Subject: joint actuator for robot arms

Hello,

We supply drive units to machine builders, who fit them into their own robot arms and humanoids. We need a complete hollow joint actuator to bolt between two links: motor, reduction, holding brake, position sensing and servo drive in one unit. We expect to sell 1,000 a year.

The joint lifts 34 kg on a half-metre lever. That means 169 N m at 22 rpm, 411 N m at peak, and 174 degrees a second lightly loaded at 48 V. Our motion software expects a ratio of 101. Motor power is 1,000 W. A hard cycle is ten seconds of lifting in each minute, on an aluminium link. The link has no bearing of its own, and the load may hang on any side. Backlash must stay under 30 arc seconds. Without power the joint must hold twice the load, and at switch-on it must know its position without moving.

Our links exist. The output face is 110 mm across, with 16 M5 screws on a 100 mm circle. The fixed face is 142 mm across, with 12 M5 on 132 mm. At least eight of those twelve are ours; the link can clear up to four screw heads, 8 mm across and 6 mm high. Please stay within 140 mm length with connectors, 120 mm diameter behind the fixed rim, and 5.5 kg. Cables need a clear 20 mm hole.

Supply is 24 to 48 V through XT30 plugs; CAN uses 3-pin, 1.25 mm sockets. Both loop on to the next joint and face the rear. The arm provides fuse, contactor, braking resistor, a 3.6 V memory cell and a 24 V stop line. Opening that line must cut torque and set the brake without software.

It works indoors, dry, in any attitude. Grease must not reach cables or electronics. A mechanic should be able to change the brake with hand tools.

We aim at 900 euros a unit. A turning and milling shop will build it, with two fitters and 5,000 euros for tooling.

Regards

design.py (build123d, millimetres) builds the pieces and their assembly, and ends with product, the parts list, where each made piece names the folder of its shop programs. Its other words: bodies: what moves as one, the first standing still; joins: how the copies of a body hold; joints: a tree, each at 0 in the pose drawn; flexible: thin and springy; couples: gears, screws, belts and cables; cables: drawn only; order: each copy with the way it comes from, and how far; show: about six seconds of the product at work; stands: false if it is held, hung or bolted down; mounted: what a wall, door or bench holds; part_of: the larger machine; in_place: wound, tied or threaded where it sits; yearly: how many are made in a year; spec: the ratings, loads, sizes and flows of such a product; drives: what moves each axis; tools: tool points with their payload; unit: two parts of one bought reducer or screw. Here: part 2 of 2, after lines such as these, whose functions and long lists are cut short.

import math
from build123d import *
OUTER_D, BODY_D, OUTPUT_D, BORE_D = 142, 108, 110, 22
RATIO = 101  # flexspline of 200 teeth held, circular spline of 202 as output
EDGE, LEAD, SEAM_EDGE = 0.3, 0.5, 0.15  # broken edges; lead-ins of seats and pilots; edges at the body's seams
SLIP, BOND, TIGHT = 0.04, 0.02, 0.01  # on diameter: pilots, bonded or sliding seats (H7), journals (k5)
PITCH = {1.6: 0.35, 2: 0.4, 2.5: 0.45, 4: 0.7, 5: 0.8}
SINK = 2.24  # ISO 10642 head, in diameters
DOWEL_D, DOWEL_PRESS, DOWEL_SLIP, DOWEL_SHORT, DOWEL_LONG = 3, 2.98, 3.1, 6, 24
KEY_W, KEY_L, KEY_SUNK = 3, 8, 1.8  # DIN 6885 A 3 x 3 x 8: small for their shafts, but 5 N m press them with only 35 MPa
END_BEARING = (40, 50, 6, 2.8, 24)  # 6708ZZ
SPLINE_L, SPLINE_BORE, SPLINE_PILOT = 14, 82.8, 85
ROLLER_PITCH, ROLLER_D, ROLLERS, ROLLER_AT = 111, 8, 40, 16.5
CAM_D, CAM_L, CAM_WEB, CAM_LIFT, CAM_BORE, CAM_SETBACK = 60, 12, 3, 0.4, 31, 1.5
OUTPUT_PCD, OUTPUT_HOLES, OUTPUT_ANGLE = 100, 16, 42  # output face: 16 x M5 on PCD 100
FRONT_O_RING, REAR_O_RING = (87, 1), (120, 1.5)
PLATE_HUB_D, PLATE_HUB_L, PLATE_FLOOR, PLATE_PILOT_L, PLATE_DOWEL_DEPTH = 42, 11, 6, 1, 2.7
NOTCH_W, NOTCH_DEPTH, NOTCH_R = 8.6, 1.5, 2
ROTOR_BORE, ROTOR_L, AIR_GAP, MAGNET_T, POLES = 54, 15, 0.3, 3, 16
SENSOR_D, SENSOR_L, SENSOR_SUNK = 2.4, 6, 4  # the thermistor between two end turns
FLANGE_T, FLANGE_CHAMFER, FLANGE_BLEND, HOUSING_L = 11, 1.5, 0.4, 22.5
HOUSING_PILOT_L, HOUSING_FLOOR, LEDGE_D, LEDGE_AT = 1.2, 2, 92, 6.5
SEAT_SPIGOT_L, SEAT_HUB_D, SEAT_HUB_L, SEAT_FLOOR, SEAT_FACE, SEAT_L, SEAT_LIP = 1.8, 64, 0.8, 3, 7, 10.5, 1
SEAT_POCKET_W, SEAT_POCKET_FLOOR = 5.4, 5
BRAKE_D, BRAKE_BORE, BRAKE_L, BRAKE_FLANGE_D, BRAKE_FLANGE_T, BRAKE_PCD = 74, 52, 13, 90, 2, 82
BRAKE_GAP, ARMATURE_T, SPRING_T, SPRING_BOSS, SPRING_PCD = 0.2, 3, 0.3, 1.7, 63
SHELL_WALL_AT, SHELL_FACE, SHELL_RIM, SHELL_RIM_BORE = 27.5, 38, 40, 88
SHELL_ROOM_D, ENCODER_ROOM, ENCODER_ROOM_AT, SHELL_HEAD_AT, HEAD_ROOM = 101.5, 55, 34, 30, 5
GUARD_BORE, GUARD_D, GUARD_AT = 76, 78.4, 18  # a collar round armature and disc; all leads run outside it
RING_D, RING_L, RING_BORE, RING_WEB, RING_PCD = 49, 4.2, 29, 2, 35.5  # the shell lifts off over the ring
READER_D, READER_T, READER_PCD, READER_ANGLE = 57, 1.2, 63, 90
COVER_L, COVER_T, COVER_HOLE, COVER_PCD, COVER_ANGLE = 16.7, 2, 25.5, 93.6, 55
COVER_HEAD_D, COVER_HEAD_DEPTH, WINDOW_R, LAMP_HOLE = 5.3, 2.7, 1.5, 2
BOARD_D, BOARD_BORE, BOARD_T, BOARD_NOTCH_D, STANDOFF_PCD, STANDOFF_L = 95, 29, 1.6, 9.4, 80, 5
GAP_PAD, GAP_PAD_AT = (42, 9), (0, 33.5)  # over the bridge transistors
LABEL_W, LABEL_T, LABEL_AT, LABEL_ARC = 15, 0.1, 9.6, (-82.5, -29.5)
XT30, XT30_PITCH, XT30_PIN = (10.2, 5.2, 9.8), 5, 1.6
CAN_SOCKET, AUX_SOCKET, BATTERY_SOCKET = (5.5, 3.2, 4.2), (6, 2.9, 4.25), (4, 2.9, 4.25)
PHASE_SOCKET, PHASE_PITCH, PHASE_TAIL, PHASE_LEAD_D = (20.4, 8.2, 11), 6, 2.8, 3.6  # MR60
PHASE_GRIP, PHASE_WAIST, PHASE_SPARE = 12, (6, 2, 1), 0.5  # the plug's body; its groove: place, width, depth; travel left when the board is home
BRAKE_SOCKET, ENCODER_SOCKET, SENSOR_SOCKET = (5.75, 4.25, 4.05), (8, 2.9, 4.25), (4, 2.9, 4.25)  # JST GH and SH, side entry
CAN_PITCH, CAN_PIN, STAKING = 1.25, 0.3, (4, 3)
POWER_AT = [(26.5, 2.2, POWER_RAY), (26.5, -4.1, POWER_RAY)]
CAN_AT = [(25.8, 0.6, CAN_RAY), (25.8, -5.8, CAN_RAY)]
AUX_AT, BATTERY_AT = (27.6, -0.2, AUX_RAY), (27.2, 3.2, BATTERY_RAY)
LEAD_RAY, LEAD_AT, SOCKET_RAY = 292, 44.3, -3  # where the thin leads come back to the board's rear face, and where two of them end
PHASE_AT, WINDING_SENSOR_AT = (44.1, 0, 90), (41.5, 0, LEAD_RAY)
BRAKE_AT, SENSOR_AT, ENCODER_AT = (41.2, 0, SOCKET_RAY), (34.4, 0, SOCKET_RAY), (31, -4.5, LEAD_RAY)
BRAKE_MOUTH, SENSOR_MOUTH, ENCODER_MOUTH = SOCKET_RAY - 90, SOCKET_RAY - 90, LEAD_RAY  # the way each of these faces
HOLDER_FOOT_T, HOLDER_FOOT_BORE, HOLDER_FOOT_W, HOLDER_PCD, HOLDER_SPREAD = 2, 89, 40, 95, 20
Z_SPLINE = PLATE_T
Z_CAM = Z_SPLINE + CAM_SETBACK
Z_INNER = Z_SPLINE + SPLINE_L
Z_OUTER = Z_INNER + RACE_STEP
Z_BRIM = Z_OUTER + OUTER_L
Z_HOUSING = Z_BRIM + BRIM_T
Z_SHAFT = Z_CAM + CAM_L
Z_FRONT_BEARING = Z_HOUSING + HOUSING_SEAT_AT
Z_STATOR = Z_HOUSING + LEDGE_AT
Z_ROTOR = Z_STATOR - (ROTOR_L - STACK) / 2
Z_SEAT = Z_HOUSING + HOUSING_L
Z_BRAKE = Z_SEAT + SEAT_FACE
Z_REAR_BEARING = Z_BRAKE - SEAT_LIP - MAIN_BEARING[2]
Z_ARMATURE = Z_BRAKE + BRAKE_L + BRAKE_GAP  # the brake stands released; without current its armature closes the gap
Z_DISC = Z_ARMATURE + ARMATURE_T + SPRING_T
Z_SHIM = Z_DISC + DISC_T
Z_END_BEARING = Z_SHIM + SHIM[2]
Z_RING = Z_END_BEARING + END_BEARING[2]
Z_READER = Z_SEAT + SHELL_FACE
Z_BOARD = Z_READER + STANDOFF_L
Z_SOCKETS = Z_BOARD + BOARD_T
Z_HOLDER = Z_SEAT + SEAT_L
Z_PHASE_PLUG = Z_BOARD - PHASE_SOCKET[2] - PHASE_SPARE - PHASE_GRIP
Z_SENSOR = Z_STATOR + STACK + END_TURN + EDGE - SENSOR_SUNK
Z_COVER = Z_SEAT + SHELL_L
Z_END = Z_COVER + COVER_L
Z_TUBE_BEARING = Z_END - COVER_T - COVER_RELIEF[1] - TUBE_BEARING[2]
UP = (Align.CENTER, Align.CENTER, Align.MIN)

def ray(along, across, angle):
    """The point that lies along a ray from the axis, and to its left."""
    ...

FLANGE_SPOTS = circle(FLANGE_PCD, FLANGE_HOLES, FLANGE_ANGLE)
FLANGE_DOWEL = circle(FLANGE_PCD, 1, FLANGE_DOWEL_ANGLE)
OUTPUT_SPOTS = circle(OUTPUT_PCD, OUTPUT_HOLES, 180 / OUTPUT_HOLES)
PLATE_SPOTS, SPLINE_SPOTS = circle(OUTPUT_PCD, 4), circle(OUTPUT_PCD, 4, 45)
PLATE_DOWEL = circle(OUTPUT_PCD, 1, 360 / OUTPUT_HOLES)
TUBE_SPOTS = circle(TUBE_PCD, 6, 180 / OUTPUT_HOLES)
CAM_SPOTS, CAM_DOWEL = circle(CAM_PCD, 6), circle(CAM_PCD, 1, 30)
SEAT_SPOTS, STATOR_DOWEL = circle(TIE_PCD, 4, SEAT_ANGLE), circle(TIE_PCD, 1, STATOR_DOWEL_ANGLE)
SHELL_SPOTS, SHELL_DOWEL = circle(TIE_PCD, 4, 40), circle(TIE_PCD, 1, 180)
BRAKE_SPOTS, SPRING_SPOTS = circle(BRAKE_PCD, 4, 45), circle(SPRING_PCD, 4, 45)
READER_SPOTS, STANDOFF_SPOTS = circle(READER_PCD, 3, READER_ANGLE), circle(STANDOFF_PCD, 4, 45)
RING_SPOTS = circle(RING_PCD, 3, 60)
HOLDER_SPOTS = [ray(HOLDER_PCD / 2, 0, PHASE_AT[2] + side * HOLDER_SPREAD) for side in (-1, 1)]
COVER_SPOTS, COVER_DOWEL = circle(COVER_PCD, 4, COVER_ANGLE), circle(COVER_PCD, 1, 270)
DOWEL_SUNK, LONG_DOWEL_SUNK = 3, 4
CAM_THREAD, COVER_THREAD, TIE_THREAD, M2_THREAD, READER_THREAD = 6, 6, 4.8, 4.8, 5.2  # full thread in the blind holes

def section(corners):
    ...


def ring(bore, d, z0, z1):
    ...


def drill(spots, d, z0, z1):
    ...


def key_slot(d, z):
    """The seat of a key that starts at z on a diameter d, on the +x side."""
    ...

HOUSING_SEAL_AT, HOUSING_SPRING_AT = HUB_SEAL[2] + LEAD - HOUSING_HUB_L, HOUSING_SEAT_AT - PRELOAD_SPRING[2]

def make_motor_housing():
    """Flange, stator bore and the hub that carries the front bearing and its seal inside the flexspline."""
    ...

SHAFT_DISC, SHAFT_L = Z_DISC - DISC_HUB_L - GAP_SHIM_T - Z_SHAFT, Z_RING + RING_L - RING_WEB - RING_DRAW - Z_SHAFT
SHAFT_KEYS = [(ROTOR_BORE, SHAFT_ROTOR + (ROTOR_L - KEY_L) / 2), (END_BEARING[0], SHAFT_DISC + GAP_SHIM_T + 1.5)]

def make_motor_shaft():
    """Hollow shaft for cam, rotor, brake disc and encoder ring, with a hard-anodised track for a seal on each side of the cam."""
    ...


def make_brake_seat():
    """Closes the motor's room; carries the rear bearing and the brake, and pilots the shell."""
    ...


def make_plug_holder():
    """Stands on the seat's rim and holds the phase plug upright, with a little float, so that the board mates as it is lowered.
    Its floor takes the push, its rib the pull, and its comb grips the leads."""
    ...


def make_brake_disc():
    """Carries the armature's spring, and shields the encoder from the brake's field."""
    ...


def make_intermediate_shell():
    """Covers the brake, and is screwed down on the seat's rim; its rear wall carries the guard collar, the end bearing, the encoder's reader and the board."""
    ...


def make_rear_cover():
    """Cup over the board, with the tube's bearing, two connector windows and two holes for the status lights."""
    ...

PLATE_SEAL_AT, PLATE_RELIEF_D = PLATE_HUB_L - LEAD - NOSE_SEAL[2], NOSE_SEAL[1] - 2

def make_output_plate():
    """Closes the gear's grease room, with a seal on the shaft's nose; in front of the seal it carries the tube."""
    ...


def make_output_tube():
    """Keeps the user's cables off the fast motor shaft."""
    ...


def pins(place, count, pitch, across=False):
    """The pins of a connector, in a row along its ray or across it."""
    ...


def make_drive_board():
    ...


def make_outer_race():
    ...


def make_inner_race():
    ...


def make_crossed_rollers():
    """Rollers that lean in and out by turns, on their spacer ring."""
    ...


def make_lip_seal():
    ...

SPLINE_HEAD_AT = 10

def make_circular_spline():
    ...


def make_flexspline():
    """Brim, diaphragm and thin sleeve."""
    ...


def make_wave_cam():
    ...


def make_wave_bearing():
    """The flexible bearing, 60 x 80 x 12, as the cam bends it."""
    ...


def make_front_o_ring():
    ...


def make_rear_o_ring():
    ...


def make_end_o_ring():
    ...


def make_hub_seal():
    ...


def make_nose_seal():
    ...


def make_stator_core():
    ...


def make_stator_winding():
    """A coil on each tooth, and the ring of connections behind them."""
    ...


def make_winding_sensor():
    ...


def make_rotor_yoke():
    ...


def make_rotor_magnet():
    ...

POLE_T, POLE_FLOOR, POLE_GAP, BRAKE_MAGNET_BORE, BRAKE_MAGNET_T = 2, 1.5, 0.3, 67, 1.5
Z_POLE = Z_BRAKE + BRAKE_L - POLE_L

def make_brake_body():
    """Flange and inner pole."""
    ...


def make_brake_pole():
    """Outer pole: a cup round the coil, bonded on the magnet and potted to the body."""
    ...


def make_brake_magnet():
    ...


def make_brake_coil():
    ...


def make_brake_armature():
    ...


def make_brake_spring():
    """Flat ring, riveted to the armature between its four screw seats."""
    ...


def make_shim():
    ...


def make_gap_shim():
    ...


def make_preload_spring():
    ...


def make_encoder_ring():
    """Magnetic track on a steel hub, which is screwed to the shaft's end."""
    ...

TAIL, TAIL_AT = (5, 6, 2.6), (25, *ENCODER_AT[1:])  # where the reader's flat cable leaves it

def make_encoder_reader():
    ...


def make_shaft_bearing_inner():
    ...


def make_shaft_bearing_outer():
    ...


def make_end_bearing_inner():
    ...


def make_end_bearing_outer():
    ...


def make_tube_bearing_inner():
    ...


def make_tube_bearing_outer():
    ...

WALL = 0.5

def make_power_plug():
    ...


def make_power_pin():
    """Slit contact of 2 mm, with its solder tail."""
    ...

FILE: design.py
def socket(size, count=0, pitch=1, tails=0):
    """A shrouded header with a polarising slot; count pins stand in it, and tails go through the board."""
    length, width, height = size
    with BuildPart() as header:
        Box(*size, align=UP)
        with Locations((0, 0, 1)):
            Box(length - 2 * WALL, width - 2 * WALL, height, align=UP, mode=Mode.SUBTRACT)
        with Locations((0, width / 2, height - 1.5)):
            Box(length / 3, 3 * WALL, height, align=UP, mode=Mode.SUBTRACT)
        if count:
            with GridLocations(pitch, 0, count, 1):
                Box(0.3, 0.3, height - 1, align=UP)
        if tails:
            with Locations((0, 0, -BOARD_T - LEAD)):
                with GridLocations(pitch, 0, count, 1):
                    Cylinder(tails / 2, BOARD_T + LEAD, align=UP)
    return header.part


def plug(size, grip):
    """The mate of a socket, as it sits in it, with a rib for the slot and a grip of that length outside."""
    length, width, height = size
    with BuildPart() as mate:
        with Locations((0, 0, 1)):
            Box(length - 2 * WALL + BOND, width - 2 * WALL + BOND, height - 1, align=UP)
        with Locations((0, (width - WALL) / 2 - 0.1, height - 1.4)):
            Box(length / 3 - 0.2, WALL + 0.2, 1.4, align=UP)
        with Locations((0, 0, height)):
            Box(length, width - EDGE, grip, align=UP)
    return mate.part


SIGNAL_GRIP = 2


def make_can_socket():
    return socket(CAN_SOCKET, 3, CAN_PITCH, CAN_PIN)


def make_aux_socket():
    return socket(AUX_SOCKET, 4)


def make_battery_socket():
    return socket(BATTERY_SOCKET, 2)


PHASE_FLOOR, PHASE_WALL, PHASE_PIN, PHASE_KEY = 3, 1, 3.5, 3


def make_phase_socket():
    """Shroud with a lead-in and a polarising slot, round three pins."""
    length, width, height = PHASE_SOCKET
    with BuildPart() as header:
        with BuildSketch():
            SlotOverall(length, width)
        extrude(amount=height)
        with BuildSketch(Plane.XY.offset(PHASE_FLOOR)):
            SlotOverall(length - 2 * PHASE_WALL, width - 2 * PHASE_WALL)
        extrude(amount=height, mode=Mode.SUBTRACT)
        chamfer(header.faces().sort_by(Axis.Z)[-1].inner_wires()[0].edges(), LEAD)
        with Locations((0, width / 2, height - PHASE_KEY - LEAD)):
            Box(PHASE_KEY + 2 * LEAD, 3 * PHASE_WALL, height, align=UP, mode=Mode.SUBTRACT)
        with GridLocations(PHASE_PITCH, 0, 3, 1):
            Cylinder(PHASE_PIN / 2, height - 2, align=UP)
            Cylinder(PHASE_TAIL / 2, BOARD_T + LEAD, rotation=(180, 0, 0), align=UP)
    return header.part


def make_phase_plug():
    """Stands on the end where its leads enter; a groove runs round it between body and sheath."""
    length, width, height = PHASE_SOCKET
    (waist_at, waist_w, waist_depth), tip = PHASE_WAIST, PHASE_GRIP + height - PHASE_FLOOR
    with BuildPart() as mate:
        with BuildSketch():
            SlotOverall(length, width)
        extrude(amount=PHASE_GRIP)
        with BuildSketch(Plane.XY.offset(waist_at)):
            SlotOverall(length, width)
            SlotOverall(length - 2 * waist_depth, width - 2 * waist_depth, mode=Mode.SUBTRACT)
        extrude(amount=waist_w, mode=Mode.SUBTRACT)
        with BuildSketch(Plane.XY.offset(PHASE_GRIP)):
            SlotOverall(length - 2 * PHASE_WALL + BOND, width - 2 * PHASE_WALL + BOND)
        extrude(amount=tip - PHASE_GRIP)
        chamfer(mate.edges().group_by(Axis.Z)[-1], LEAD)
        with Locations((0, width / 2 - PHASE_WALL, PHASE_GRIP)):
            Box(PHASE_KEY, 2 * PHASE_WALL - EDGE, PHASE_KEY, align=UP)
        drill(pins((0, 0, 0), 3, PHASE_PITCH), PHASE_PIN, PHASE_GRIP, tip)
    return mate.part


def make_brake_socket():
    return socket(BRAKE_SOCKET)


def make_brake_plug():
    return plug(BRAKE_SOCKET, SIGNAL_GRIP)


def make_encoder_socket():
    return socket(ENCODER_SOCKET)


def make_encoder_plug():
    return plug(ENCODER_SOCKET, SIGNAL_GRIP)


def make_sensor_socket():
    return socket(SENSOR_SOCKET)


def make_sensor_plug():
    return plug(SENSOR_SOCKET, SIGNAL_GRIP)


def staking(*sides):
    """White silicone between two neighbouring sockets; each side is (place, size, which long face)."""
    corners = [ray(place[0] + face * end * STAKING[0] / 2, place[1] + face * size[1] / 2, place[2]) for place, size, face in sides for end in (1, -1)]
    with BuildPart() as bead:
        with BuildSketch():
            Polygon(*corners, align=None)
        extrude(amount=STAKING[1], dir=(0, 0, 1))
    return bead.part


def make_power_staking():
    return staking((POWER_AT[1], XT30, -1), (CAN_AT[0], CAN_SOCKET, 1))


def make_can_staking():
    return staking((CAN_AT[0], CAN_SOCKET, -1), (CAN_AT[1], CAN_SOCKET, 1))


def make_battery_staking():
    return staking((AUX_AT, AUX_SOCKET, -1), (BATTERY_AT, BATTERY_SOCKET, 1))


def make_gap_pad():
    """As fitted: 6 mm thick when free."""
    with BuildPart() as pad:
        Box(*GAP_PAD, Z_END - COVER_T - Z_SOCKETS, align=UP)
    return pad.part


def make_label():
    with BuildPart() as label:
        revolve(ring(BODY_D, BODY_D + 2 * LABEL_T, 0, LABEL_W), Axis.Z, LABEL_ARC[1] - LABEL_ARC[0])
    return label.part


# ======== Fasteners (bought); the head bears on z = 0 and the shank points to -z

def screw(d, length, head, key, key_depth):
    """head: its corners from the shank outward and up; key: the hexagon socket, across flats."""
    top = head[-1][1]
    with BuildPart() as bolt:
        revolve(section([(0, -length), (d, -length, 0.12 * d), *head, (0, top)]), Axis.Z)
        with BuildSketch(Plane.XY.offset(top)):
            RegularPolygon(key / 2, 6, major_radius=False)
        extrude(amount=-key_depth, mode=Mode.SUBTRACT)
    return bolt.part


def cap_screw(d, length, head=4.5, key=2):
    return screw(d, length, [(d, 0), (head, 0), (head, d, 0.1 * d)], key, 0.55 * d)


def sunk_screw(d, length):
    return screw(d, length, [(d, -(SINK - 1) * d / 2), (SINK * d, 0)], {2: 1.3, 2.5: 1.5}[d], 0.45 * d)


def make_flange_screw():
    return cap_screw(5, 35, 6.9, 4)


def make_tie_screw():
    return cap_screw(2.5, 25)


def make_cover_screw():
    return cap_screw(2.5, 14)


def make_cam_screw():
    return cap_screw(2.5, 8)


def make_brake_screw():
    return sunk_screw(2.5, 5)


def make_tube_screw():
    return sunk_screw(2, 6)


def make_ring_screw():
    return sunk_screw(2, 6)


def make_holder_screw():
    return cap_screw(2, 6, 3.8, 1.5)


def make_plate_screw():
    return screw(4, 10, [(4, 0), (7.8, 0), (7.8, 1.2, 0.2)], 2.5, 2)


def make_encoder_screw():
    return screw(1.6, 5.7, [(1.6, 0), (3.5, 0), (3.5, 0.3), (3, 0.3), (3, 1.9, 0.15)], 1.5, 0.9)


def make_board_screw():
    with BuildPart() as bolt:
        revolve(section([(0, -4), (2, -4, 0.24), (2, 0), (4, 0), (4, 1.6, 0.8), (0, 1.6)]), Axis.Z)
        with Locations((0, 0, 1.6)):
            Box(2, 0.45, 1.8, mode=Mode.SUBTRACT)
            Box(0.45, 2, 1.8, mode=Mode.SUBTRACT)
    return bolt.part


def make_standoff():
    with BuildPart() as standoff:
        with BuildSketch():
            RegularPolygon(1.5, 6, major_radius=False)
        extrude(amount=STANDOFF_L)
        with Locations((0, 0, -3)):
            Cylinder(1, 3, align=UP)
        drill([(0, 0)], 2, STANDOFF_L - 3.5, STANDOFF_L)
    return standoff.part


def dowel(length):
    with BuildPart() as pin:
        revolve(section([(0, 0), (DOWEL_D, 0, EDGE), (DOWEL_D, length, EDGE), (0, length)]), Axis.Z)
    return pin.part


def make_short_dowel():
    return dowel(DOWEL_SHORT)


def make_long_dowel():
    return dowel(DOWEL_LONG)


def make_key():
    with BuildPart() as key:
        extrude(key_slot(2 * KEY_SUNK, 0), amount=KEY_W)
    return key.part



AXIS = Plane(origin=(0, Z_HOUSING + FLANGE_T, OUTER_D / 2), x_dir=(1, 0, 0), z_dir=(0, -1, 0)).location
OUTPUT = AXIS * Rot(Z=OUTPUT_ANGLE)
FLIP = Rot(X=180)


def at(z, spot=(0, 0), frame=AXIS):
    return frame * Pos(*spot, z)


def on_board(place):
    return at(Z_SOCKETS, ray(*place)) * Rot(Z=place[2])


def lying(place, size, mouth):
    """A side-entry socket on the board's rear face, with its mouth toward that angle."""
    return at(Z_SOCKETS + size[1] / 2, ray(*place)) * Rot(Z=mouth + 90) * Rot(X=90) * Pos(Z=-size[2] / 2)


BRAKE_MOUNT, SENSOR_MOUNT = lying(BRAKE_AT, BRAKE_SOCKET, BRAKE_MOUTH), lying(SENSOR_AT, SENSOR_SOCKET, SENSOR_MOUTH)
ENCODER_MOUNT = lying(ENCODER_AT, ENCODER_SOCKET, ENCODER_MOUTH)

if __name__ == "__main__":
    shaft_inner, shaft_outer, magnet = make_shaft_bearing_inner(), make_shaft_bearing_outer(), make_rotor_magnet()
    flange_screw, tie_screw, cover_screw, cam_screw = make_flange_screw(), make_tie_screw(), make_cover_screw(), make_cam_screw()
    brake_screw, tube_screw, plate_screw = make_brake_screw(), make_tube_screw(), make_plate_screw()
    encoder_screw, board_screw, standoff = make_encoder_screw(), make_board_screw(), make_standoff()
    ring_screw, holder_screw = make_ring_screw(), make_holder_screw()
    short_dowel, long_dowel, key = make_short_dowel(), make_long_dowel(), make_key()
    power_plug, power_pin, can_socket = make_power_plug(), make_power_pin(), make_can_socket()
    assembly = Compound(children=[
        at(Z_HOUSING) * make_motor_housing(),  # Motor housing-1
        at(Z_SHAFT) * make_motor_shaft(),  # Motor shaft-1
        at(Z_SEAT) * make_brake_seat(),  # Brake seat-1
        at(Z_HOLDER) * make_plug_holder(),  # Plug holder-1
        at(Z_DISC) * make_brake_disc(),  # Brake disc-1
        at(Z_SEAT) * make_intermediate_shell(),  # Intermediate shell-1
        at(Z_COVER) * make_rear_cover(),  # Rear cover-1
        OUTPUT * make_output_plate(),  # Output plate-1
        OUTPUT * make_output_tube(),  # Output tube-1
        at(Z_BOARD) * make_drive_board(),  # Drive board-1
        at(Z_OUTER) * make_outer_race(),  # Outer race-1
        at(Z_INNER, frame=OUTPUT) * make_inner_race(),  # Inner race-1
        at(Z_INNER + ROLLER_AT) * make_crossed_rollers(),  # Crossed rollers-1
        at(Z_OUTER + EDGE) * make_lip_seal(),  # Lip seal-1
        at(Z_SPLINE, frame=OUTPUT) * make_circular_spline(),  # Circular spline-1
        at(Z_BRIM) * make_flexspline(),  # Flexspline-1
        at(Z_CAM) * make_wave_cam(),  # Wave cam-1
        at(Z_CAM) * make_wave_bearing(),  # Wave bearing-1
        at(Z_SPLINE + 0.28 * FRONT_O_RING[1]) * make_front_o_ring(),  # Front O-ring-1
        at(Z_HOUSING - 0.28 * REAR_O_RING[1]) * make_rear_o_ring(),  # Rear O-ring-1
        at(Z_END_BEARING + END_BEARING[2] / 2) * make_end_o_ring(),  # End O-ring-1
        at(Z_HOUSING + HOUSING_SEAL_AT) * FLIP * make_hub_seal(),  # Hub seal-1
        at(PLATE_SEAL_AT) * make_nose_seal(),  # Nose seal-1
        at(Z_STATOR) * make_stator_core(),  # Stator core-1
        at(Z_STATOR) * make_stator_winding(),  # Stator winding-1
        at(Z_SENSOR, ray(*WINDING_SENSOR_AT)) * make_winding_sensor(),  # Winding sensor-1
        at(Z_ROTOR) * make_rotor_yoke(),  # Rotor yoke-1
        *[at(Z_ROTOR) * Rot(Z=360 * k / POLES) * magnet for k in range(POLES)],  # Rotor magnet
        at(Z_BRAKE) * make_brake_body(),  # Brake body-1
        at(Z_BRAKE + BRAKE_FLANGE_T) * make_brake_magnet(),  # Brake magnet-1
        at(Z_POLE) * make_brake_pole(),  # Brake pole-1
        at(Z_POLE + POLE_FLOOR) * make_brake_coil(),  # Brake coil-1
        at(Z_ARMATURE) * make_brake_armature(),  # Brake armature-1
        at(Z_DISC) * make_brake_spring(),  # Brake spring-1
        at(Z_SHIM) * make_shim(),  # Shim-1
        at(Z_SHAFT + SHAFT_DISC) * make_gap_shim(),  # Gap shim-1
        at(Z_HOUSING + HOUSING_SPRING_AT) * make_preload_spring(),  # Preload spring-1
        at(Z_RING) * make_encoder_ring(),  # Encoder ring-1
        at(Z_READER) * make_encoder_reader(),  # Encoder reader-1
        *[at(z) * shaft_inner for z in (Z_FRONT_BEARING, Z_REAR_BEARING)],  # Shaft bearing inner
        *[at(z) * shaft_outer for z in (Z_FRONT_BEARING, Z_REAR_BEARING)],  # Shaft bearing outer
        at(Z_END_BEARING) * make_end_bearing_inner(),  # End bearing inner-1
        at(Z_END_BEARING) * make_end_bearing_outer(),  # End bearing outer-1
        at(Z_TUBE_BEARING) * make_tube_bearing_inner(),  # Tube bearing inner-1
        at(Z_TUBE_BEARING) * make_tube_bearing_outer(),  # Tube bearing outer-1
        *[on_board(place) * power_plug for place in POWER_AT],  # Power plug
        *[at(Z_SOCKETS, spot) * power_pin for place in POWER_AT for spot in pins(place, 2, XT30_PITCH)],  # Power pin
        *[on_board(place) * can_socket for place in CAN_AT],  # CAN socket
        on_board(AUX_AT) * make_aux_socket(),  # Aux socket-1
        on_board(BATTERY_AT) * make_battery_socket(),  # Battery socket-1
        at(Z_BOARD, ray(*PHASE_AT)) * Rot(Y=180) * make_phase_socket(),  # Phase socket-1
        at(Z_PHASE_PLUG, ray(*PHASE_AT)) * make_phase_plug(),  # Phase plug-1
        BRAKE_MOUNT * make_brake_socket(),  # Brake socket-1
        BRAKE_MOUNT * make_brake_plug(),  # Brake plug-1
        SENSOR_MOUNT * make_sensor_socket(),  # Sensor socket-1
        SENSOR_MOUNT * make_sensor_plug(),  # Sensor plug-1
        ENCODER_MOUNT * make_encoder_socket(),  # Encoder socket-1
        ENCODER_MOUNT * make_encoder_plug(),  # Encoder plug-1
        at(Z_SOCKETS) * make_power_staking(),  # Power staking-1
        at(Z_SOCKETS) * make_can_staking(),  # CAN staking-1
        at(Z_SOCKETS) * make_battery_staking(),  # Battery staking-1
        at(Z_SOCKETS, GAP_PAD_AT) * make_gap_pad(),  # Gap pad-1
        at(Z_SEAT + LABEL_AT) * Rot(Z=LABEL_ARC[0]) * make_label(),  # Label-1
        *[at(Z_OUTER, spot) * FLIP * flange_screw for spot in FLANGE_SPOTS[::4]],  # Flange screw
        *[at(Z_SEAT + SEAT_POCKET_FLOOR, spot) * tie_screw for spot in SEAT_SPOTS],  # Tie screw
        *[at(Z_SEAT + SHELL_HEAD_AT, spot) * tie_screw for spot in SHELL_SPOTS],  # Tie screw
        *[at(Z_END - COVER_HEAD_DEPTH, spot) * cover_screw for spot in COVER_SPOTS],  # Cover screw
        *[at(Z_SHAFT - CAM_WEB, spot) * FLIP * cam_screw for spot in CAM_SPOTS],  # Cam screw
        *[at(Z_BRAKE + BRAKE_FLANGE_T, spot) * brake_screw for spot in BRAKE_SPOTS],  # Brake screw
        *[at(Z_DISC - SPRING_T - SPRING_BOSS, spot) * FLIP * brake_screw for spot in SPRING_SPOTS],  # Brake screw
        *[at(0, spot, OUTPUT) * FLIP * tube_screw for spot in TUBE_SPOTS],  # Tube screw
        *[at(NOTCH_DEPTH, spot, OUTPUT) * FLIP * plate_screw for spot in PLATE_SPOTS],  # Plate screw
        *[at(Z_SPLINE + SPLINE_HEAD_AT, spot, OUTPUT) * FLIP * plate_screw for spot in SPLINE_SPOTS],  # Plate screw
        *[at(Z_HOLDER + HOLDER_FOOT_T, spot) * holder_screw for spot in HOLDER_SPOTS],  # Holder screw
        *[at(Z_RING + RING_L, spot) * ring_screw for spot in RING_SPOTS],  # Ring screw
        *[at(Z_READER + READER_T, spot) * encoder_screw for spot in READER_SPOTS],  # Encoder screw
        *[at(Z_READER, spot) * standoff for spot in STANDOFF_SPOTS],  # Standoff
        *[at(Z_SOCKETS, spot) * board_screw for spot in STANDOFF_SPOTS],  # Board screw
        at(Z_SHAFT - DOWEL_SUNK, CAM_DOWEL[0]) * short_dowel,  # Short dowel-1
        at(Z_HOUSING - DOWEL_SUNK, FLANGE_DOWEL[0]) * short_dowel,  # Short dowel-2
        at(Z_SPLINE - PLATE_DOWEL_DEPTH + EDGE, PLATE_DOWEL[0], OUTPUT) * short_dowel,  # Short dowel-3
        at(Z_SEAT + SHELL_RIM - DOWEL_SUNK, COVER_DOWEL[0]) * short_dowel,  # Short dowel-4
        at(Z_STATOR - LONG_DOWEL_SUNK, STATOR_DOWEL[0]) * long_dowel,  # Long dowel-1
        at(Z_SEAT + SEAT_L - LONG_DOWEL_SUNK, SHELL_DOWEL[0]) * long_dowel,  # Long dowel-2
        *[at(Z_SHAFT + z, (d / 2 - KEY_SUNK, 0)) * key for d, z in SHAFT_KEYS],  # Key
    ])


def copies(name, last, first=1):
    return [f"{name}-{k}" for k in range(first, last + 1)]


def point(z, spot=(0, 0)):
    return list(at(z, spot).position)


def heading(x, y, z):
    return [x, -z, y]


def threads(spots, d, z0, z1, male=False):
    return [{"male": male, "d": d, "pitch": PITCH[d], "from": [x, y, z0], "to": [x, y, z1]} for x, y in spots]


def made(folder, material, tapped=()):
    return {"folder": folder, "material": material, "finish": "anodised aluminium", "threads": list(tapped)}


def bought(name, material, finish, grams, tapped=()):
    return {"bought": name, "material": material, "finish": finish, "grams": grams, **({"threads": list(tapped)} if tapped else {})}


REDUCER = "strain wave reducer, size 32, ratio 101, hat type with crossed roller bearing"
STATOR, ROTOR = "frameless motor stator 102 x 14, 48 V 1000 W, with 10k thermistor", "frameless motor rotor 69.4 x 54 x 15, 16 poles"
BRAKE, ARMATURE = "permanent-magnet brake 4 N m, 24 V 10 W", "brake armature 74 with flat spring"
POWER = "XT30UPB-M power plug, 15 A continuous, 30 A peak"
FRONT, REAR, CENTRE = heading(0, 0, -1), heading(0, 0, 1), [(0, 0)]
MAGNETS = copies("Rotor magnet", POLES)
ON_BOARD = [*copies("Power plug", 2), *copies("Power pin", 4), *copies("CAN socket", 2), "Aux socket-1", "Battery socket-1",
            "Brake socket-1", "Sensor socket-1", "Encoder socket-1"]
BEADS = ["Power staking-1", "CAN staking-1", "Battery staking-1"]


def put(names, way=None, travel=0):
    return {"put": [names] if isinstance(names, str) else names, **({"from": way, "travel": travel} if way else {})}


def bearing(name, k=1):
    return [f"{name} bearing inner-{k}", f"{name} bearing outer-{k}"]


def lead(d, finish, *stations):
    """A lead inside the housing, through stations (z, spot, direction)."""
    return {"d": d, "finish": finish, "through": [["housing", point(z, spot), heading(*way)] for z, spot, way in stations]}


def outward(angle):
    return *ray(1, 0, angle), 0


def by_lead_ray(along, across):
    return ray(along, across, LEAD_RAY)


BACK, OUT, IN = (0, 0, 1), outward(LEAD_RAY), outward(LEAD_RAY + 180)
LEAD_BEND, FLAT_BEND, PHASE_ROOT, Z_BRAKE_LEADS = 3.5, 2.8, 42, Z_BRAKE + 4
BRAKE_ACROSS, BRAKE_PITCH, SENSOR_PITCH, LEAD_LANE = 4.5, 1.25, 1, 316
CORES, CORE_D = 6, 0.8  # of the encoder's flat cable


def over_board(across, lane, place, size, mouth, side):
    """Back through the shell and the board's notch, round the standoff at the radius lane, and into one pole of a plug.
    Laid straight, this length lets the plug be passed through the shell before that is lowered."""
    z, grip = Z_SOCKETS + size[1] / 2, size[2] / 2 + SIGNAL_GRIP
    return [(z - LEAD_BEND, by_lead_ray(LEAD_AT, across), BACK), (z, by_lead_ray(LEAD_AT - LEAD_BEND, across), IN),
            (z, ray(lane + side, 0, LEAD_LANE), outward(LEAD_LANE + 90)), (z, ray(place[0] + side, -grip, place[2]), outward(mouth + 180))]


PHASE_LEADS = [lead(PHASE_LEAD_D, f"{colour} rubber", (Z_SENSOR + SENSOR_SUNK, root, BACK), (Z_HOLDER, spot, BACK), (Z_PHASE_PLUG, spot, BACK))
               for colour, root, spot in zip(("red", "yellow", "blue"), pins((PHASE_ROOT, *PHASE_AT[1:]), 3, PHASE_PITCH, True), pins(PHASE_AT, 3, PHASE_PITCH, True))]
BRAKE_LEADS = [lead(1.1, f"{colour} plastic", (Z_BRAKE_LEADS, by_lead_ray(math.sqrt(BRAKE_D ** 2 / 4 - across ** 2), across), OUT),
                    (Z_BRAKE_LEADS, by_lead_ray(LEAD_AT - LEAD_BEND, across), OUT), (Z_BRAKE_LEADS + LEAD_BEND, by_lead_ray(LEAD_AT, across), BACK),
                    *over_board(across, 36.5, BRAKE_AT, BRAKE_SOCKET, BRAKE_MOUTH, across - BRAKE_ACROSS))
               for colour, across in (("red", BRAKE_ACROSS - BRAKE_PITCH / 2), ("black", BRAKE_ACROSS + BRAKE_PITCH / 2))]
SENSOR_LEADS = [lead(0.8, "white plastic", (Z_SENSOR + SENSOR_L, by_lead_ray(WINDING_SENSOR_AT[0], across), BACK), (Z_SEAT + GUARD_AT, by_lead_ray(LEAD_AT, across), BACK),
                     *over_board(across, 34, SENSOR_AT, SENSOR_SOCKET, SENSOR_MOUTH, across))
                for across in (-SENSOR_PITCH / 2, SENSOR_PITCH / 2)]
Z_TAIL, Z_ENCODER_PLUG = Z_READER + READER_T + TAIL[2] / 2, Z_SOCKETS + ENCODER_SOCKET[1] / 2
ENCODER_LEADS = [lead(CORE_D, "grey rubber", *[(z, by_lead_ray(along, ENCODER_AT[1] + (k - (CORES - 1) / 2) * CORE_D), way) for z, along, way in (
    (Z_TAIL, TAIL_AT[0] + TAIL[0] / 2, OUT), (Z_TAIL, LEAD_AT - 1, OUT), ((Z_TAIL + Z_ENCODER_PLUG) / 2, LEAD_AT - 1 + FLAT_BEND, BACK),
    (Z_ENCODER_PLUG, LEAD_AT - 1, IN), (Z_ENCODER_PLUG, ENCODER_AT[0] + ENCODER_SOCKET[2] / 2 + SIGNAL_GRIP, IN))]) for k in range(CORES)]

product = {
    "name": "Hollow-shaft robot joint actuator 142, ratio 101, with brake",
    "yearly": 1000,
    "pieces": {
        "Motor housing": made("motor_housing", "aluminium 7075-T6", threads(FLANGE_SPOTS, 5, 0, FLANGE_T) + threads(SEAT_SPOTS, 2.5, LEDGE_AT, LEDGE_AT - TIE_THREAD)),
        "Motor shaft": {"folder": "motor_shaft", "material": "aluminium 7075-T6", "finish": "anodised aluminium"},
        "Brake seat": {"folder": "brake_seat", "material": "aluminium 6061-T6", "finish": "aluminium"},
        "Plug holder": {"folder": "plug_holder", "material": "PA12", "finish": "white plastic"},
        "Brake disc": {"folder": "brake_disc", "material": "mild steel S235", "finish": "zinc steel"},
        "Intermediate shell": made("intermediate_shell", "aluminium 6061-T6"),
        "Rear cover": made("rear_cover", "aluminium 6061-T6"),
        "Output plate": made("output_plate", "aluminium 6061-T6"),
        "Output tube": made("output_tube", "aluminium 6061-T6"),
        "Drive board": {"folder": "drive_board", "material": "FR4", "finish": "black plastic"},
        "Outer race": bought(REDUCER, "bearing steel 100Cr6", "blackened steel", 895),
        "Inner race": bought(REDUCER, "bearing steel 100Cr6", "steel", 550, threads(OUTPUT_SPOTS, 5, 0, 10) + threads(SPLINE_SPOTS, 4, 0, 8)),
        "Crossed rollers": bought(REDUCER, "bearing steel 100Cr6", "chrome", 120),
        "Lip seal": bought(REDUCER, "rubber FKM", "#54322b rubber", 12),
        "Circular spline": bought(REDUCER, "ductile iron", "steel", 350, threads(PLATE_SPOTS, 4, 0, SPLINE_L)),
        "Flexspline": bought(REDUCER, "alloy steel 42CrMo4", "steel", 200),
        "Wave cam": bought(REDUCER, "steel C45", "steel", 95),
        "Wave bearing": bought(REDUCER, "bearing steel 100Cr6", "chrome", 115),
        "Front O-ring": {"bought": "ORING 87x1", "material": "rubber NBR"},
        "Rear O-ring": {"bought": "ORING 120x1.5", "material": "rubber NBR"},
        "End O-ring": {"bought": "ORING 50x1.5", "material": "rubber NBR"},
        "Hub seal": bought("radial shaft seal 43 x 53 x 4, single lip", "rubber FKM", "#54322b rubber", 4.5),
        "Nose seal": bought("radial shaft seal 30 x 37 x 4, single lip", "rubber FKM", "#54322b rubber", 2.5),
        "Stator core": bought(STATOR, "electrical steel M270-35A", "dark grey paint", 310),
        "Stator winding": bought(STATOR, "copper", "copper", 135),
        "Winding sensor": bought(STATOR, "epoxy", "black plastic", 0.1),

        "Rotor yoke": bought(ROTOR, "mild steel S235", "steel", 100),
        "Rotor magnet": bought(ROTOR, "neodymium magnet", "nickel", 3.7),
        "Brake body": bought(BRAKE, "mild steel S235", "zinc steel", 92),
        "Brake magnet": bought(BRAKE, "neodymium magnet", "dark grey paint", 9),
        "Brake pole": bought(BRAKE, "mild steel S235", "zinc steel", 49),
        "Brake coil": bought(BRAKE, "copper", "copper", 51),
        "Brake armature": bought(ARMATURE, "mild steel S235", "blackened steel", 47),
        "Brake spring": bought(ARMATURE, "spring steel", "steel", 5),
        "Shim": bought("shim washer 40.1 x 43 x 0.5", "stainless steel 304", "stainless steel", 0.7),
        "Gap shim": bought("shim washer 40.1 x 43 x 0.5, one of a set from 0.2 to 0.6 in steps of 0.05", "stainless steel 304", "stainless steel", 0.7),
        "Preload spring": {**bought("nested wave spring 51.5 x 57.5, 3 turns of 0.4, free height 3.6, 330 N at 2", "stainless spring steel 301", "stainless steel", 4.8), "flexible": True},
        "Encoder ring": bought("magnetic encoder ring 40 x 49 on a hub with three holes", "stainless steel 430", "dark grey paint", 27),
        "Encoder reader": bought("absolute magnetic encoder reader 40 x 57, 17 bit multi-turn, RS-485, 5 V", "FR4", "green plastic", 5),
        "Shaft bearing inner": bought("ball bearing 6809ZZ C3 45 x 58 x 7", "bearing steel 100Cr6", "steel", 15),
        "Shaft bearing outer": bought("ball bearing 6809ZZ C3 45 x 58 x 7", "bearing steel 100Cr6", "steel", 25),
        "End bearing inner": bought("ball bearing 6708ZZ 40 x 50 x 6", "bearing steel 100Cr6", "steel", 9),
        "End bearing outer": bought("ball bearing 6708ZZ 40 x 50 x 6", "bearing steel 100Cr6", "steel", 14),
        "Tube bearing inner": bought("ball bearing 6705ZZ 25 x 32 x 4", "bearing steel 100Cr6", "steel", 2.7),
        "Tube bearing outer": bought("ball bearing 6705ZZ 25 x 32 x 4", "bearing steel 100Cr6", "steel", 4.4),
        "Power plug": bought(POWER, "PA6", "#e9a21f plastic", 0.4),
        "Power pin": bought(POWER, "brass C360", "brass", 0.25),
        "CAN socket": bought("3-pin socket, 1.25 mm pitch, upright", "PA6", "#ece6d6 plastic", 0.1),
        "Aux socket": bought("4-pin socket, 1.0 mm pitch, upright", "PA6", "#ece6d6 plastic", 0.1),
        "Battery socket": bought("2-pin socket, 1.0 mm pitch, upright", "PA6", "#ece6d6 plastic", 0.1),
        "Phase socket": bought("MR60PB 3-pole socket, 30 A continuous, 60 A peak", "PA6", "#e9a21f plastic", 4),
        "Phase plug": bought("MR60 3-pole plug, 30 A continuous, 60 A peak", "PA6", "#e9a21f plastic", 5),
        "Brake socket": bought("JST GH 2-pin socket, side entry, 1 A", "PA6", "#ece6d6 plastic", 0.1),
        "Brake plug": bought("JST GH 2-pin plug, 1 A", "PA6", "white plastic", 0.1),
        "Sensor socket": bought("JST SH 2-pin socket, side entry", "PA6", "#ece6d6 plastic", 0.1),
        "Sensor plug": bought("JST SH 2-pin plug", "PA6", "white plastic", 0.1),
        "Encoder socket": bought("JST SH 6-pin socket, side entry", "PA6", "#ece6d6 plastic", 0.1),
        "Encoder plug": bought("JST SH 6-pin plug", "PA6", "white plastic", 0.1),
        **{name.removesuffix("-1"): bought("RTV silicone for electronics, one bead", "silicone", "white rubber", 0.05) for name in BEADS},
        "Gap pad": bought("thermal gap pad 42 x 9 x 6, 6 W/mK, self-adhesive", "silicone", "#8f9bb0 rubber", 6),
        "Label": bought("self-adhesive label 50 x 15", "PET", "black plastic", 0.1),
        # All screws are set with medium thread locker. The flange screws reach 8 mm into the housing, the cam screws 5 mm into the shaft
        "Flange screw": bought("small-head socket screw M5 x 35, head 6.9 x 5, class 12.9", "alloy steel 42CrMo4", "blackened steel", 6.2, threads(CENTRE, 5, 0, -35, True)),
        "Tie screw": {"bought": "ISO4762 M2.5x25", "finish": "blackened steel"},
        "Cover screw": {"bought": "ISO4762 M2.5x14", "finish": "blackened steel"},
        "Cam screw": {"bought": "ISO4762 M2.5x8", "finish": "blackened steel"},
        "Brake screw": {"bought": "ISO10642 M2.5x5", "finish": "zinc steel"},
        "Tube screw": {"bought": "ISO10642 M2x6", "finish": "zinc steel"},
        "Ring screw": {"bought": "ISO10642 M2x6", "finish": "zinc steel"},
        "Holder screw": {"bought": "ISO4762 M2x6", "finish": "blackened steel"},
        "Plate screw": bought("flat-head socket screw M4 x 10, head 7.8 x 1.2", "stainless steel 304", "stainless steel", 1.3, threads(CENTRE, 4, 0, -10, True)),
        "Encoder screw": bought("socket screw M1.6 x 6 with captive washer", "stainless steel 304", "stainless steel", 0.2, threads(CENTRE, 1.6, 0, -5.7, True)),
        "Board screw": {"bought": "ISO7045 M2x4", "finish": "zinc steel"},
        "Standoff": bought("hex standoff M2 x 5 + 3", "brass C360", "brass", 0.3, threads(CENTRE, 2, 0, -3, True) + threads(CENTRE, 2, STANDOFF_L, STANDOFF_L - 3.5)),
        "Short dowel": {"bought": "ISO2338 3x6"},
        "Long dowel": {"bought": "ISO2338 3x24"},
        "Key": bought("parallel key DIN 6885 A 3 x 3 x 8", "steel C45", "steel", 0.5),
    },
    "bodies": {
        "housing": ["Motor housing-1"],
        "output": ["Output plate-1", "Output tube-1", "Inner race-1", "Crossed rollers-1", "Circular spline-1", "Front O-ring-1", "Tube bearing inner-1",
                   "Nose seal-1", "Short dowel-3", *copies("Tube screw", 6), *copies("Plate screw", 8)],
        "rotor": ["Motor shaft-1", "Wave cam-1", "Wave bearing-1", "Rotor yoke-1", *MAGNETS, "Brake disc-1", "Brake armature-1", "Brake spring-1", "Shim-1",
                  "Gap shim-1", "Encoder ring-1", *copies("Shaft bearing inner", 2), "End bearing inner-1", "Short dowel-1", *copies("Key", 2),
                  *copies("Cam screw", 6), *copies("Brake screw", 8, 5), *copies("Ring screw", 3)],
    },
    "joins": [
        ["Stator core-1", "Motor housing-1", "glue"], ["Rotor yoke-1", "Motor shaft-1", "glue"], ["Tube bearing outer-1", "Rear cover-1", "glue"],
        ["Shaft bearing outer-2", "Brake seat-1", "glue"], ["Brake seat-1", "Motor housing-1", "press"],  # the rear bearing locates the shaft, in a demountable retaining compound
        ["Brake magnet-1", "Brake body-1", "glue"], ["Brake pole-1", "Brake magnet-1", "glue"],  # with epoxy, by the brake's maker
        *[[name, "Motor shaft-1", "press"] for name in (*copies("Shaft bearing inner", 2), "Short dowel-1")],
        ["Hub seal-1", "Motor housing-1", "press"], ["Nose seal-1", "Output plate-1", "press"],
        ["Short dowel-2", "Motor housing-1", "press"], ["Short dowel-3", "Circular spline-1", "press"], ["Short dowel-4", "Intermediate shell-1", "press"],
        ["Long dowel-1", "Motor housing-1", "press"], ["Long dowel-2", "Brake seat-1", "press"],
        *[[name, "Drive board-1", "solder"] for name in (*ON_BOARD[2:], "Phase socket-1")],
        *[[f"{name} plug-1", f"{name} socket-1", "press"] for name in ("Phase", "Brake", "Sensor", "Encoder")],  # held by their contacts and latches, and pulled by hand
        *[[name, "Drive board-1", "glue"] for name in ("Gap pad-1", *BEADS)], ["Label-1", "Intermediate shell-1", "glue"],
    ],
    "joints": [
        {"name": "output", "type": "hinge", "on": "housing", "moves": "output", "at": point(Z_INNER + ROLLER_AT), "axis": FRONT},
        {"name": "rotor", "type": "hinge", "on": "housing", "moves": "rotor", "at": point(Z_STATOR), "axis": FRONT},
    ],
    "couples": [{"follows": "rotor", "drive": "output", "ratio": RATIO, "between": ["Wave bearing-1", "Circular spline-1"], "unit": True}],  # through the flexspline's teeth
    # Currents are phase rms, at 0.177 N m/A. Rated: 15.8 A give 2.8 N m, of which the gear's losses take 1.1, so 169 N m at 22 rpm (650 W at the motor).
    # Peak: 30 A (42 A crest) give the gear's limit of 411 N m. Top speed, lightly loaded: 29 rpm are 2930 at the motor, with 44 V crest between its leads.
    # The rated point is for short duty on a metal link: when the winding's thermistor reads 100 C, the drive halts the joint, closes the brake
    # and only then stops the current, so that a raised load does not sink. The winding's limit is 120 C
    "drives": [{"joint": "output", "by": ["Stator core-1", "Rotor yoke-1"], "rated": 169, "peak": 411, "speed": 174, "brake": True}],
    "tools": [{"on": "Output plate-1", "at": point(0), "payload_kg": 34}],
    # Supply: 24 to 48 V DC, 16 A at the rated point, at the XT30 plugs. The arm has the fuse (15 A, slow) and the stop contactor, and on the joints' side of both
    # the clamp with its braking resistor, set to 52 V. The board has 340 uF of hybrid polymer and six ceramics. The download socket lies under the cover.
    # Stop: 24 V 0.5 A from the arm's stop circuit, on the power pin of the 4-pin socket. This line alone feeds the brake's coil and enables the 12 V converter:
    # when it opens, the gate drivers are dead in 2 ms and the brake closes, whatever the controller does and whatever the motor feeds into the bus.
    # A bus over 57 V (a blown fuse, a pulled plug) shuts the converter down too; the motor then only rectifies, and stays under that.
    # Rails on the board: 12 V 0.3 A from the bus (gate drivers), 5 V 0.15 A from 12 V (encoder), 3.3 V 0.1 A from 5 V (controller, CAN, RS-485).
    # Motor: 19.9 A continuous and 30 A peak from three half bridges of 100 V, through the MR60 plug and three leads of 2.5 mm2 in silicone, which have no slack.
    # Brake: 24 V 0.4 A from the stop line, switched by its own transistor, through the 2-pin GH plug and two 26 AWG leads in PTFE.
    # Its coil releases one way round only: red, its plus, goes to pin 1 (the inner one, on the stop line), and black to pin 2 (the transistor).
    # Winding thermistor: 3.3 V through 10k to an input of the controller, through the 2-pin SH plug and two 30 AWG leads in PTFE.
    # Encoder: 5 V, RS-485 and the line of the arm's 3.6 V cell, which keeps the count of turns, through the 6-pin plug and one flat six-core cable.
    # The RS-485 pair and the CAN pair each have a TVS array at their sockets.
    # Both XT30 plugs are in parallel, and so are the CAN sockets, for the next joint; the user's cables pass through the tube.
    "cables": [*PHASE_LEADS, *BRAKE_LEADS, *SENSOR_LEADS, *ENCODER_LEADS],
    "order": [
        put("Motor housing-1"), put("Short dowel-2", FRONT, 6), put("Hub seal-1", FRONT, 8), put("Preload spring-1", REAR, 45), put("Long dowel-1", REAR, 25),
        put(["Stator core-1", "Stator winding-1", "Winding sensor-1"], REAR, 30),
        {"group": "shaft", "steps": [
            put("Motor shaft-1"), put("Key-1", heading(1, 0, 0), 6), put(["Rotor yoke-1", *MAGNETS], REAR, 60),
            put(bearing("Shaft", 1), FRONT, 32), put(bearing("Shaft", 2), REAR, 42), put("Short dowel-1", FRONT, 15)]},
        put("@shaft", REAR, 70), put("Brake seat-1", REAR, 42), put(copies("Tie screw", 4), REAR, 35),
        put(["Brake body-1", "Brake magnet-1", "Brake pole-1", "Brake coil-1"], REAR, 35), put(copies("Brake screw", 4), REAR, 20),
        {"group": "phases", "steps": [put("Plug holder-1"), put("Phase plug-1", heading(*outward(PHASE_AT[2] + 180)), 10)]},
        put("@phases", heading(*outward(PHASE_AT[2])), 16), put(copies("Holder screw", 2), REAR, 25),
        put("Gap shim-1", REAR, 22), put("Key-2", heading(1, 0, 0), 2.5),
        {"group": "armature", "steps": [
            put("Brake disc-1"), put(["Brake armature-1", "Brake spring-1"], FRONT, 10), put(copies("Brake screw", 8, 5), FRONT, 12)]},
        put("@armature", REAR, 25), put("Shim-1", REAR, 15), put(bearing("End"), REAR, 15),
        put("Encoder ring-1", REAR, 6), put(copies("Ring screw", 3), REAR, 8), put("Long dowel-2", REAR, 8),
        {"group": "shell", "steps": [put("Intermediate shell-1"), put("End O-ring-1", REAR, 12)]},
        put("@shell", REAR, 42), put(copies("Tie screw", 8, 5), REAR, 38),
        put("Encoder reader-1", REAR, 8), put(copies("Encoder screw", 3), REAR, 10),
        put(copies("Standoff", 4), REAR, 8), put("Short dowel-4", REAR, 8),
        {"group": "reducer", "steps": [
            put(["Outer race-1", "Inner race-1", "Crossed rollers-1", "Lip seal-1", "Circular spline-1", "Flexspline-1", "Wave cam-1", "Wave bearing-1"]),
            put(copies("Plate screw", 8, 5), FRONT, 24), put("Short dowel-3", FRONT, 6), put("Rear O-ring-1", REAR, 5)]},
        put("@reducer", FRONT, 45), put(copies("Cam screw", 6), FRONT, 22), put(copies("Flange screw", 3), FRONT, 40),
        {"group": "plate", "steps": [put("Output plate-1"), put("Nose seal-1", REAR, 8)]},
        put("Front O-ring-1", FRONT, 6), put("@plate", FRONT, 12), put(copies("Plate screw", 4), FRONT, 15),
        put("Output tube-1", FRONT, 120), put(copies("Tube screw", 6), FRONT, 12),
        {"group": "drive", "steps": [put("Drive board-1"), put(ON_BOARD, REAR, 8), put("Phase socket-1", FRONT, 8), {"put": BEADS, "in_place": "poured"}]},
        put("@drive", REAR, 25), put(copies("Board screw", 4), REAR, 8),
        *[put(f"{name} plug-1", heading(*outward(mouth)), 5) for name, mouth in (("Encoder", ENCODER_MOUTH), ("Sensor", SENSOR_MOUTH), ("Brake", BRAKE_MOUTH))],
        put("Gap pad-1", REAR, 8),
        {"group": "cover", "steps": [put("Rear cover-1"), put(bearing("Tube"), FRONT, 16)]},
        put("@cover", REAR, 24), put(copies("Cover screw", 4), REAR, 20), put("Label-1", heading(*outward(sum(LABEL_ARC) / 2)), 25),
    ],
    "show": [{"move": {"output": 180}, "seconds": 1.8}, {"move": {"output": -90}, "seconds": 2.6}, {"move": {"output": 0}, "seconds": 1.4}],
    "stands": False,
    # The user's link lies on the outer race's front face, with room for the three heads. Nine M5 screws pass through link, race and brim into the housing's
    # threads: with the three, 12 x 9 kN x 0.15 x 0.066 m hold 1070 N m at the brim, and the nine 800 N m at the link. Sixteen more clamp the output
    "mounted": ["Motor housing-1", "Outer race-1"],
    "part_of": "robot arm",
    "spec": {
        "size": [OUTER_D, Z_SOCKETS + XT30[2], OUTER_D], "grams": 4750, "volts": 48, "watts": 1000,
        "mates": [["Outer race-1", "PCD 132"], ["Output plate-1", "PCD 100"]],
        "loads": [{"joint": "output", "newton_metres": 411}],
    },
}
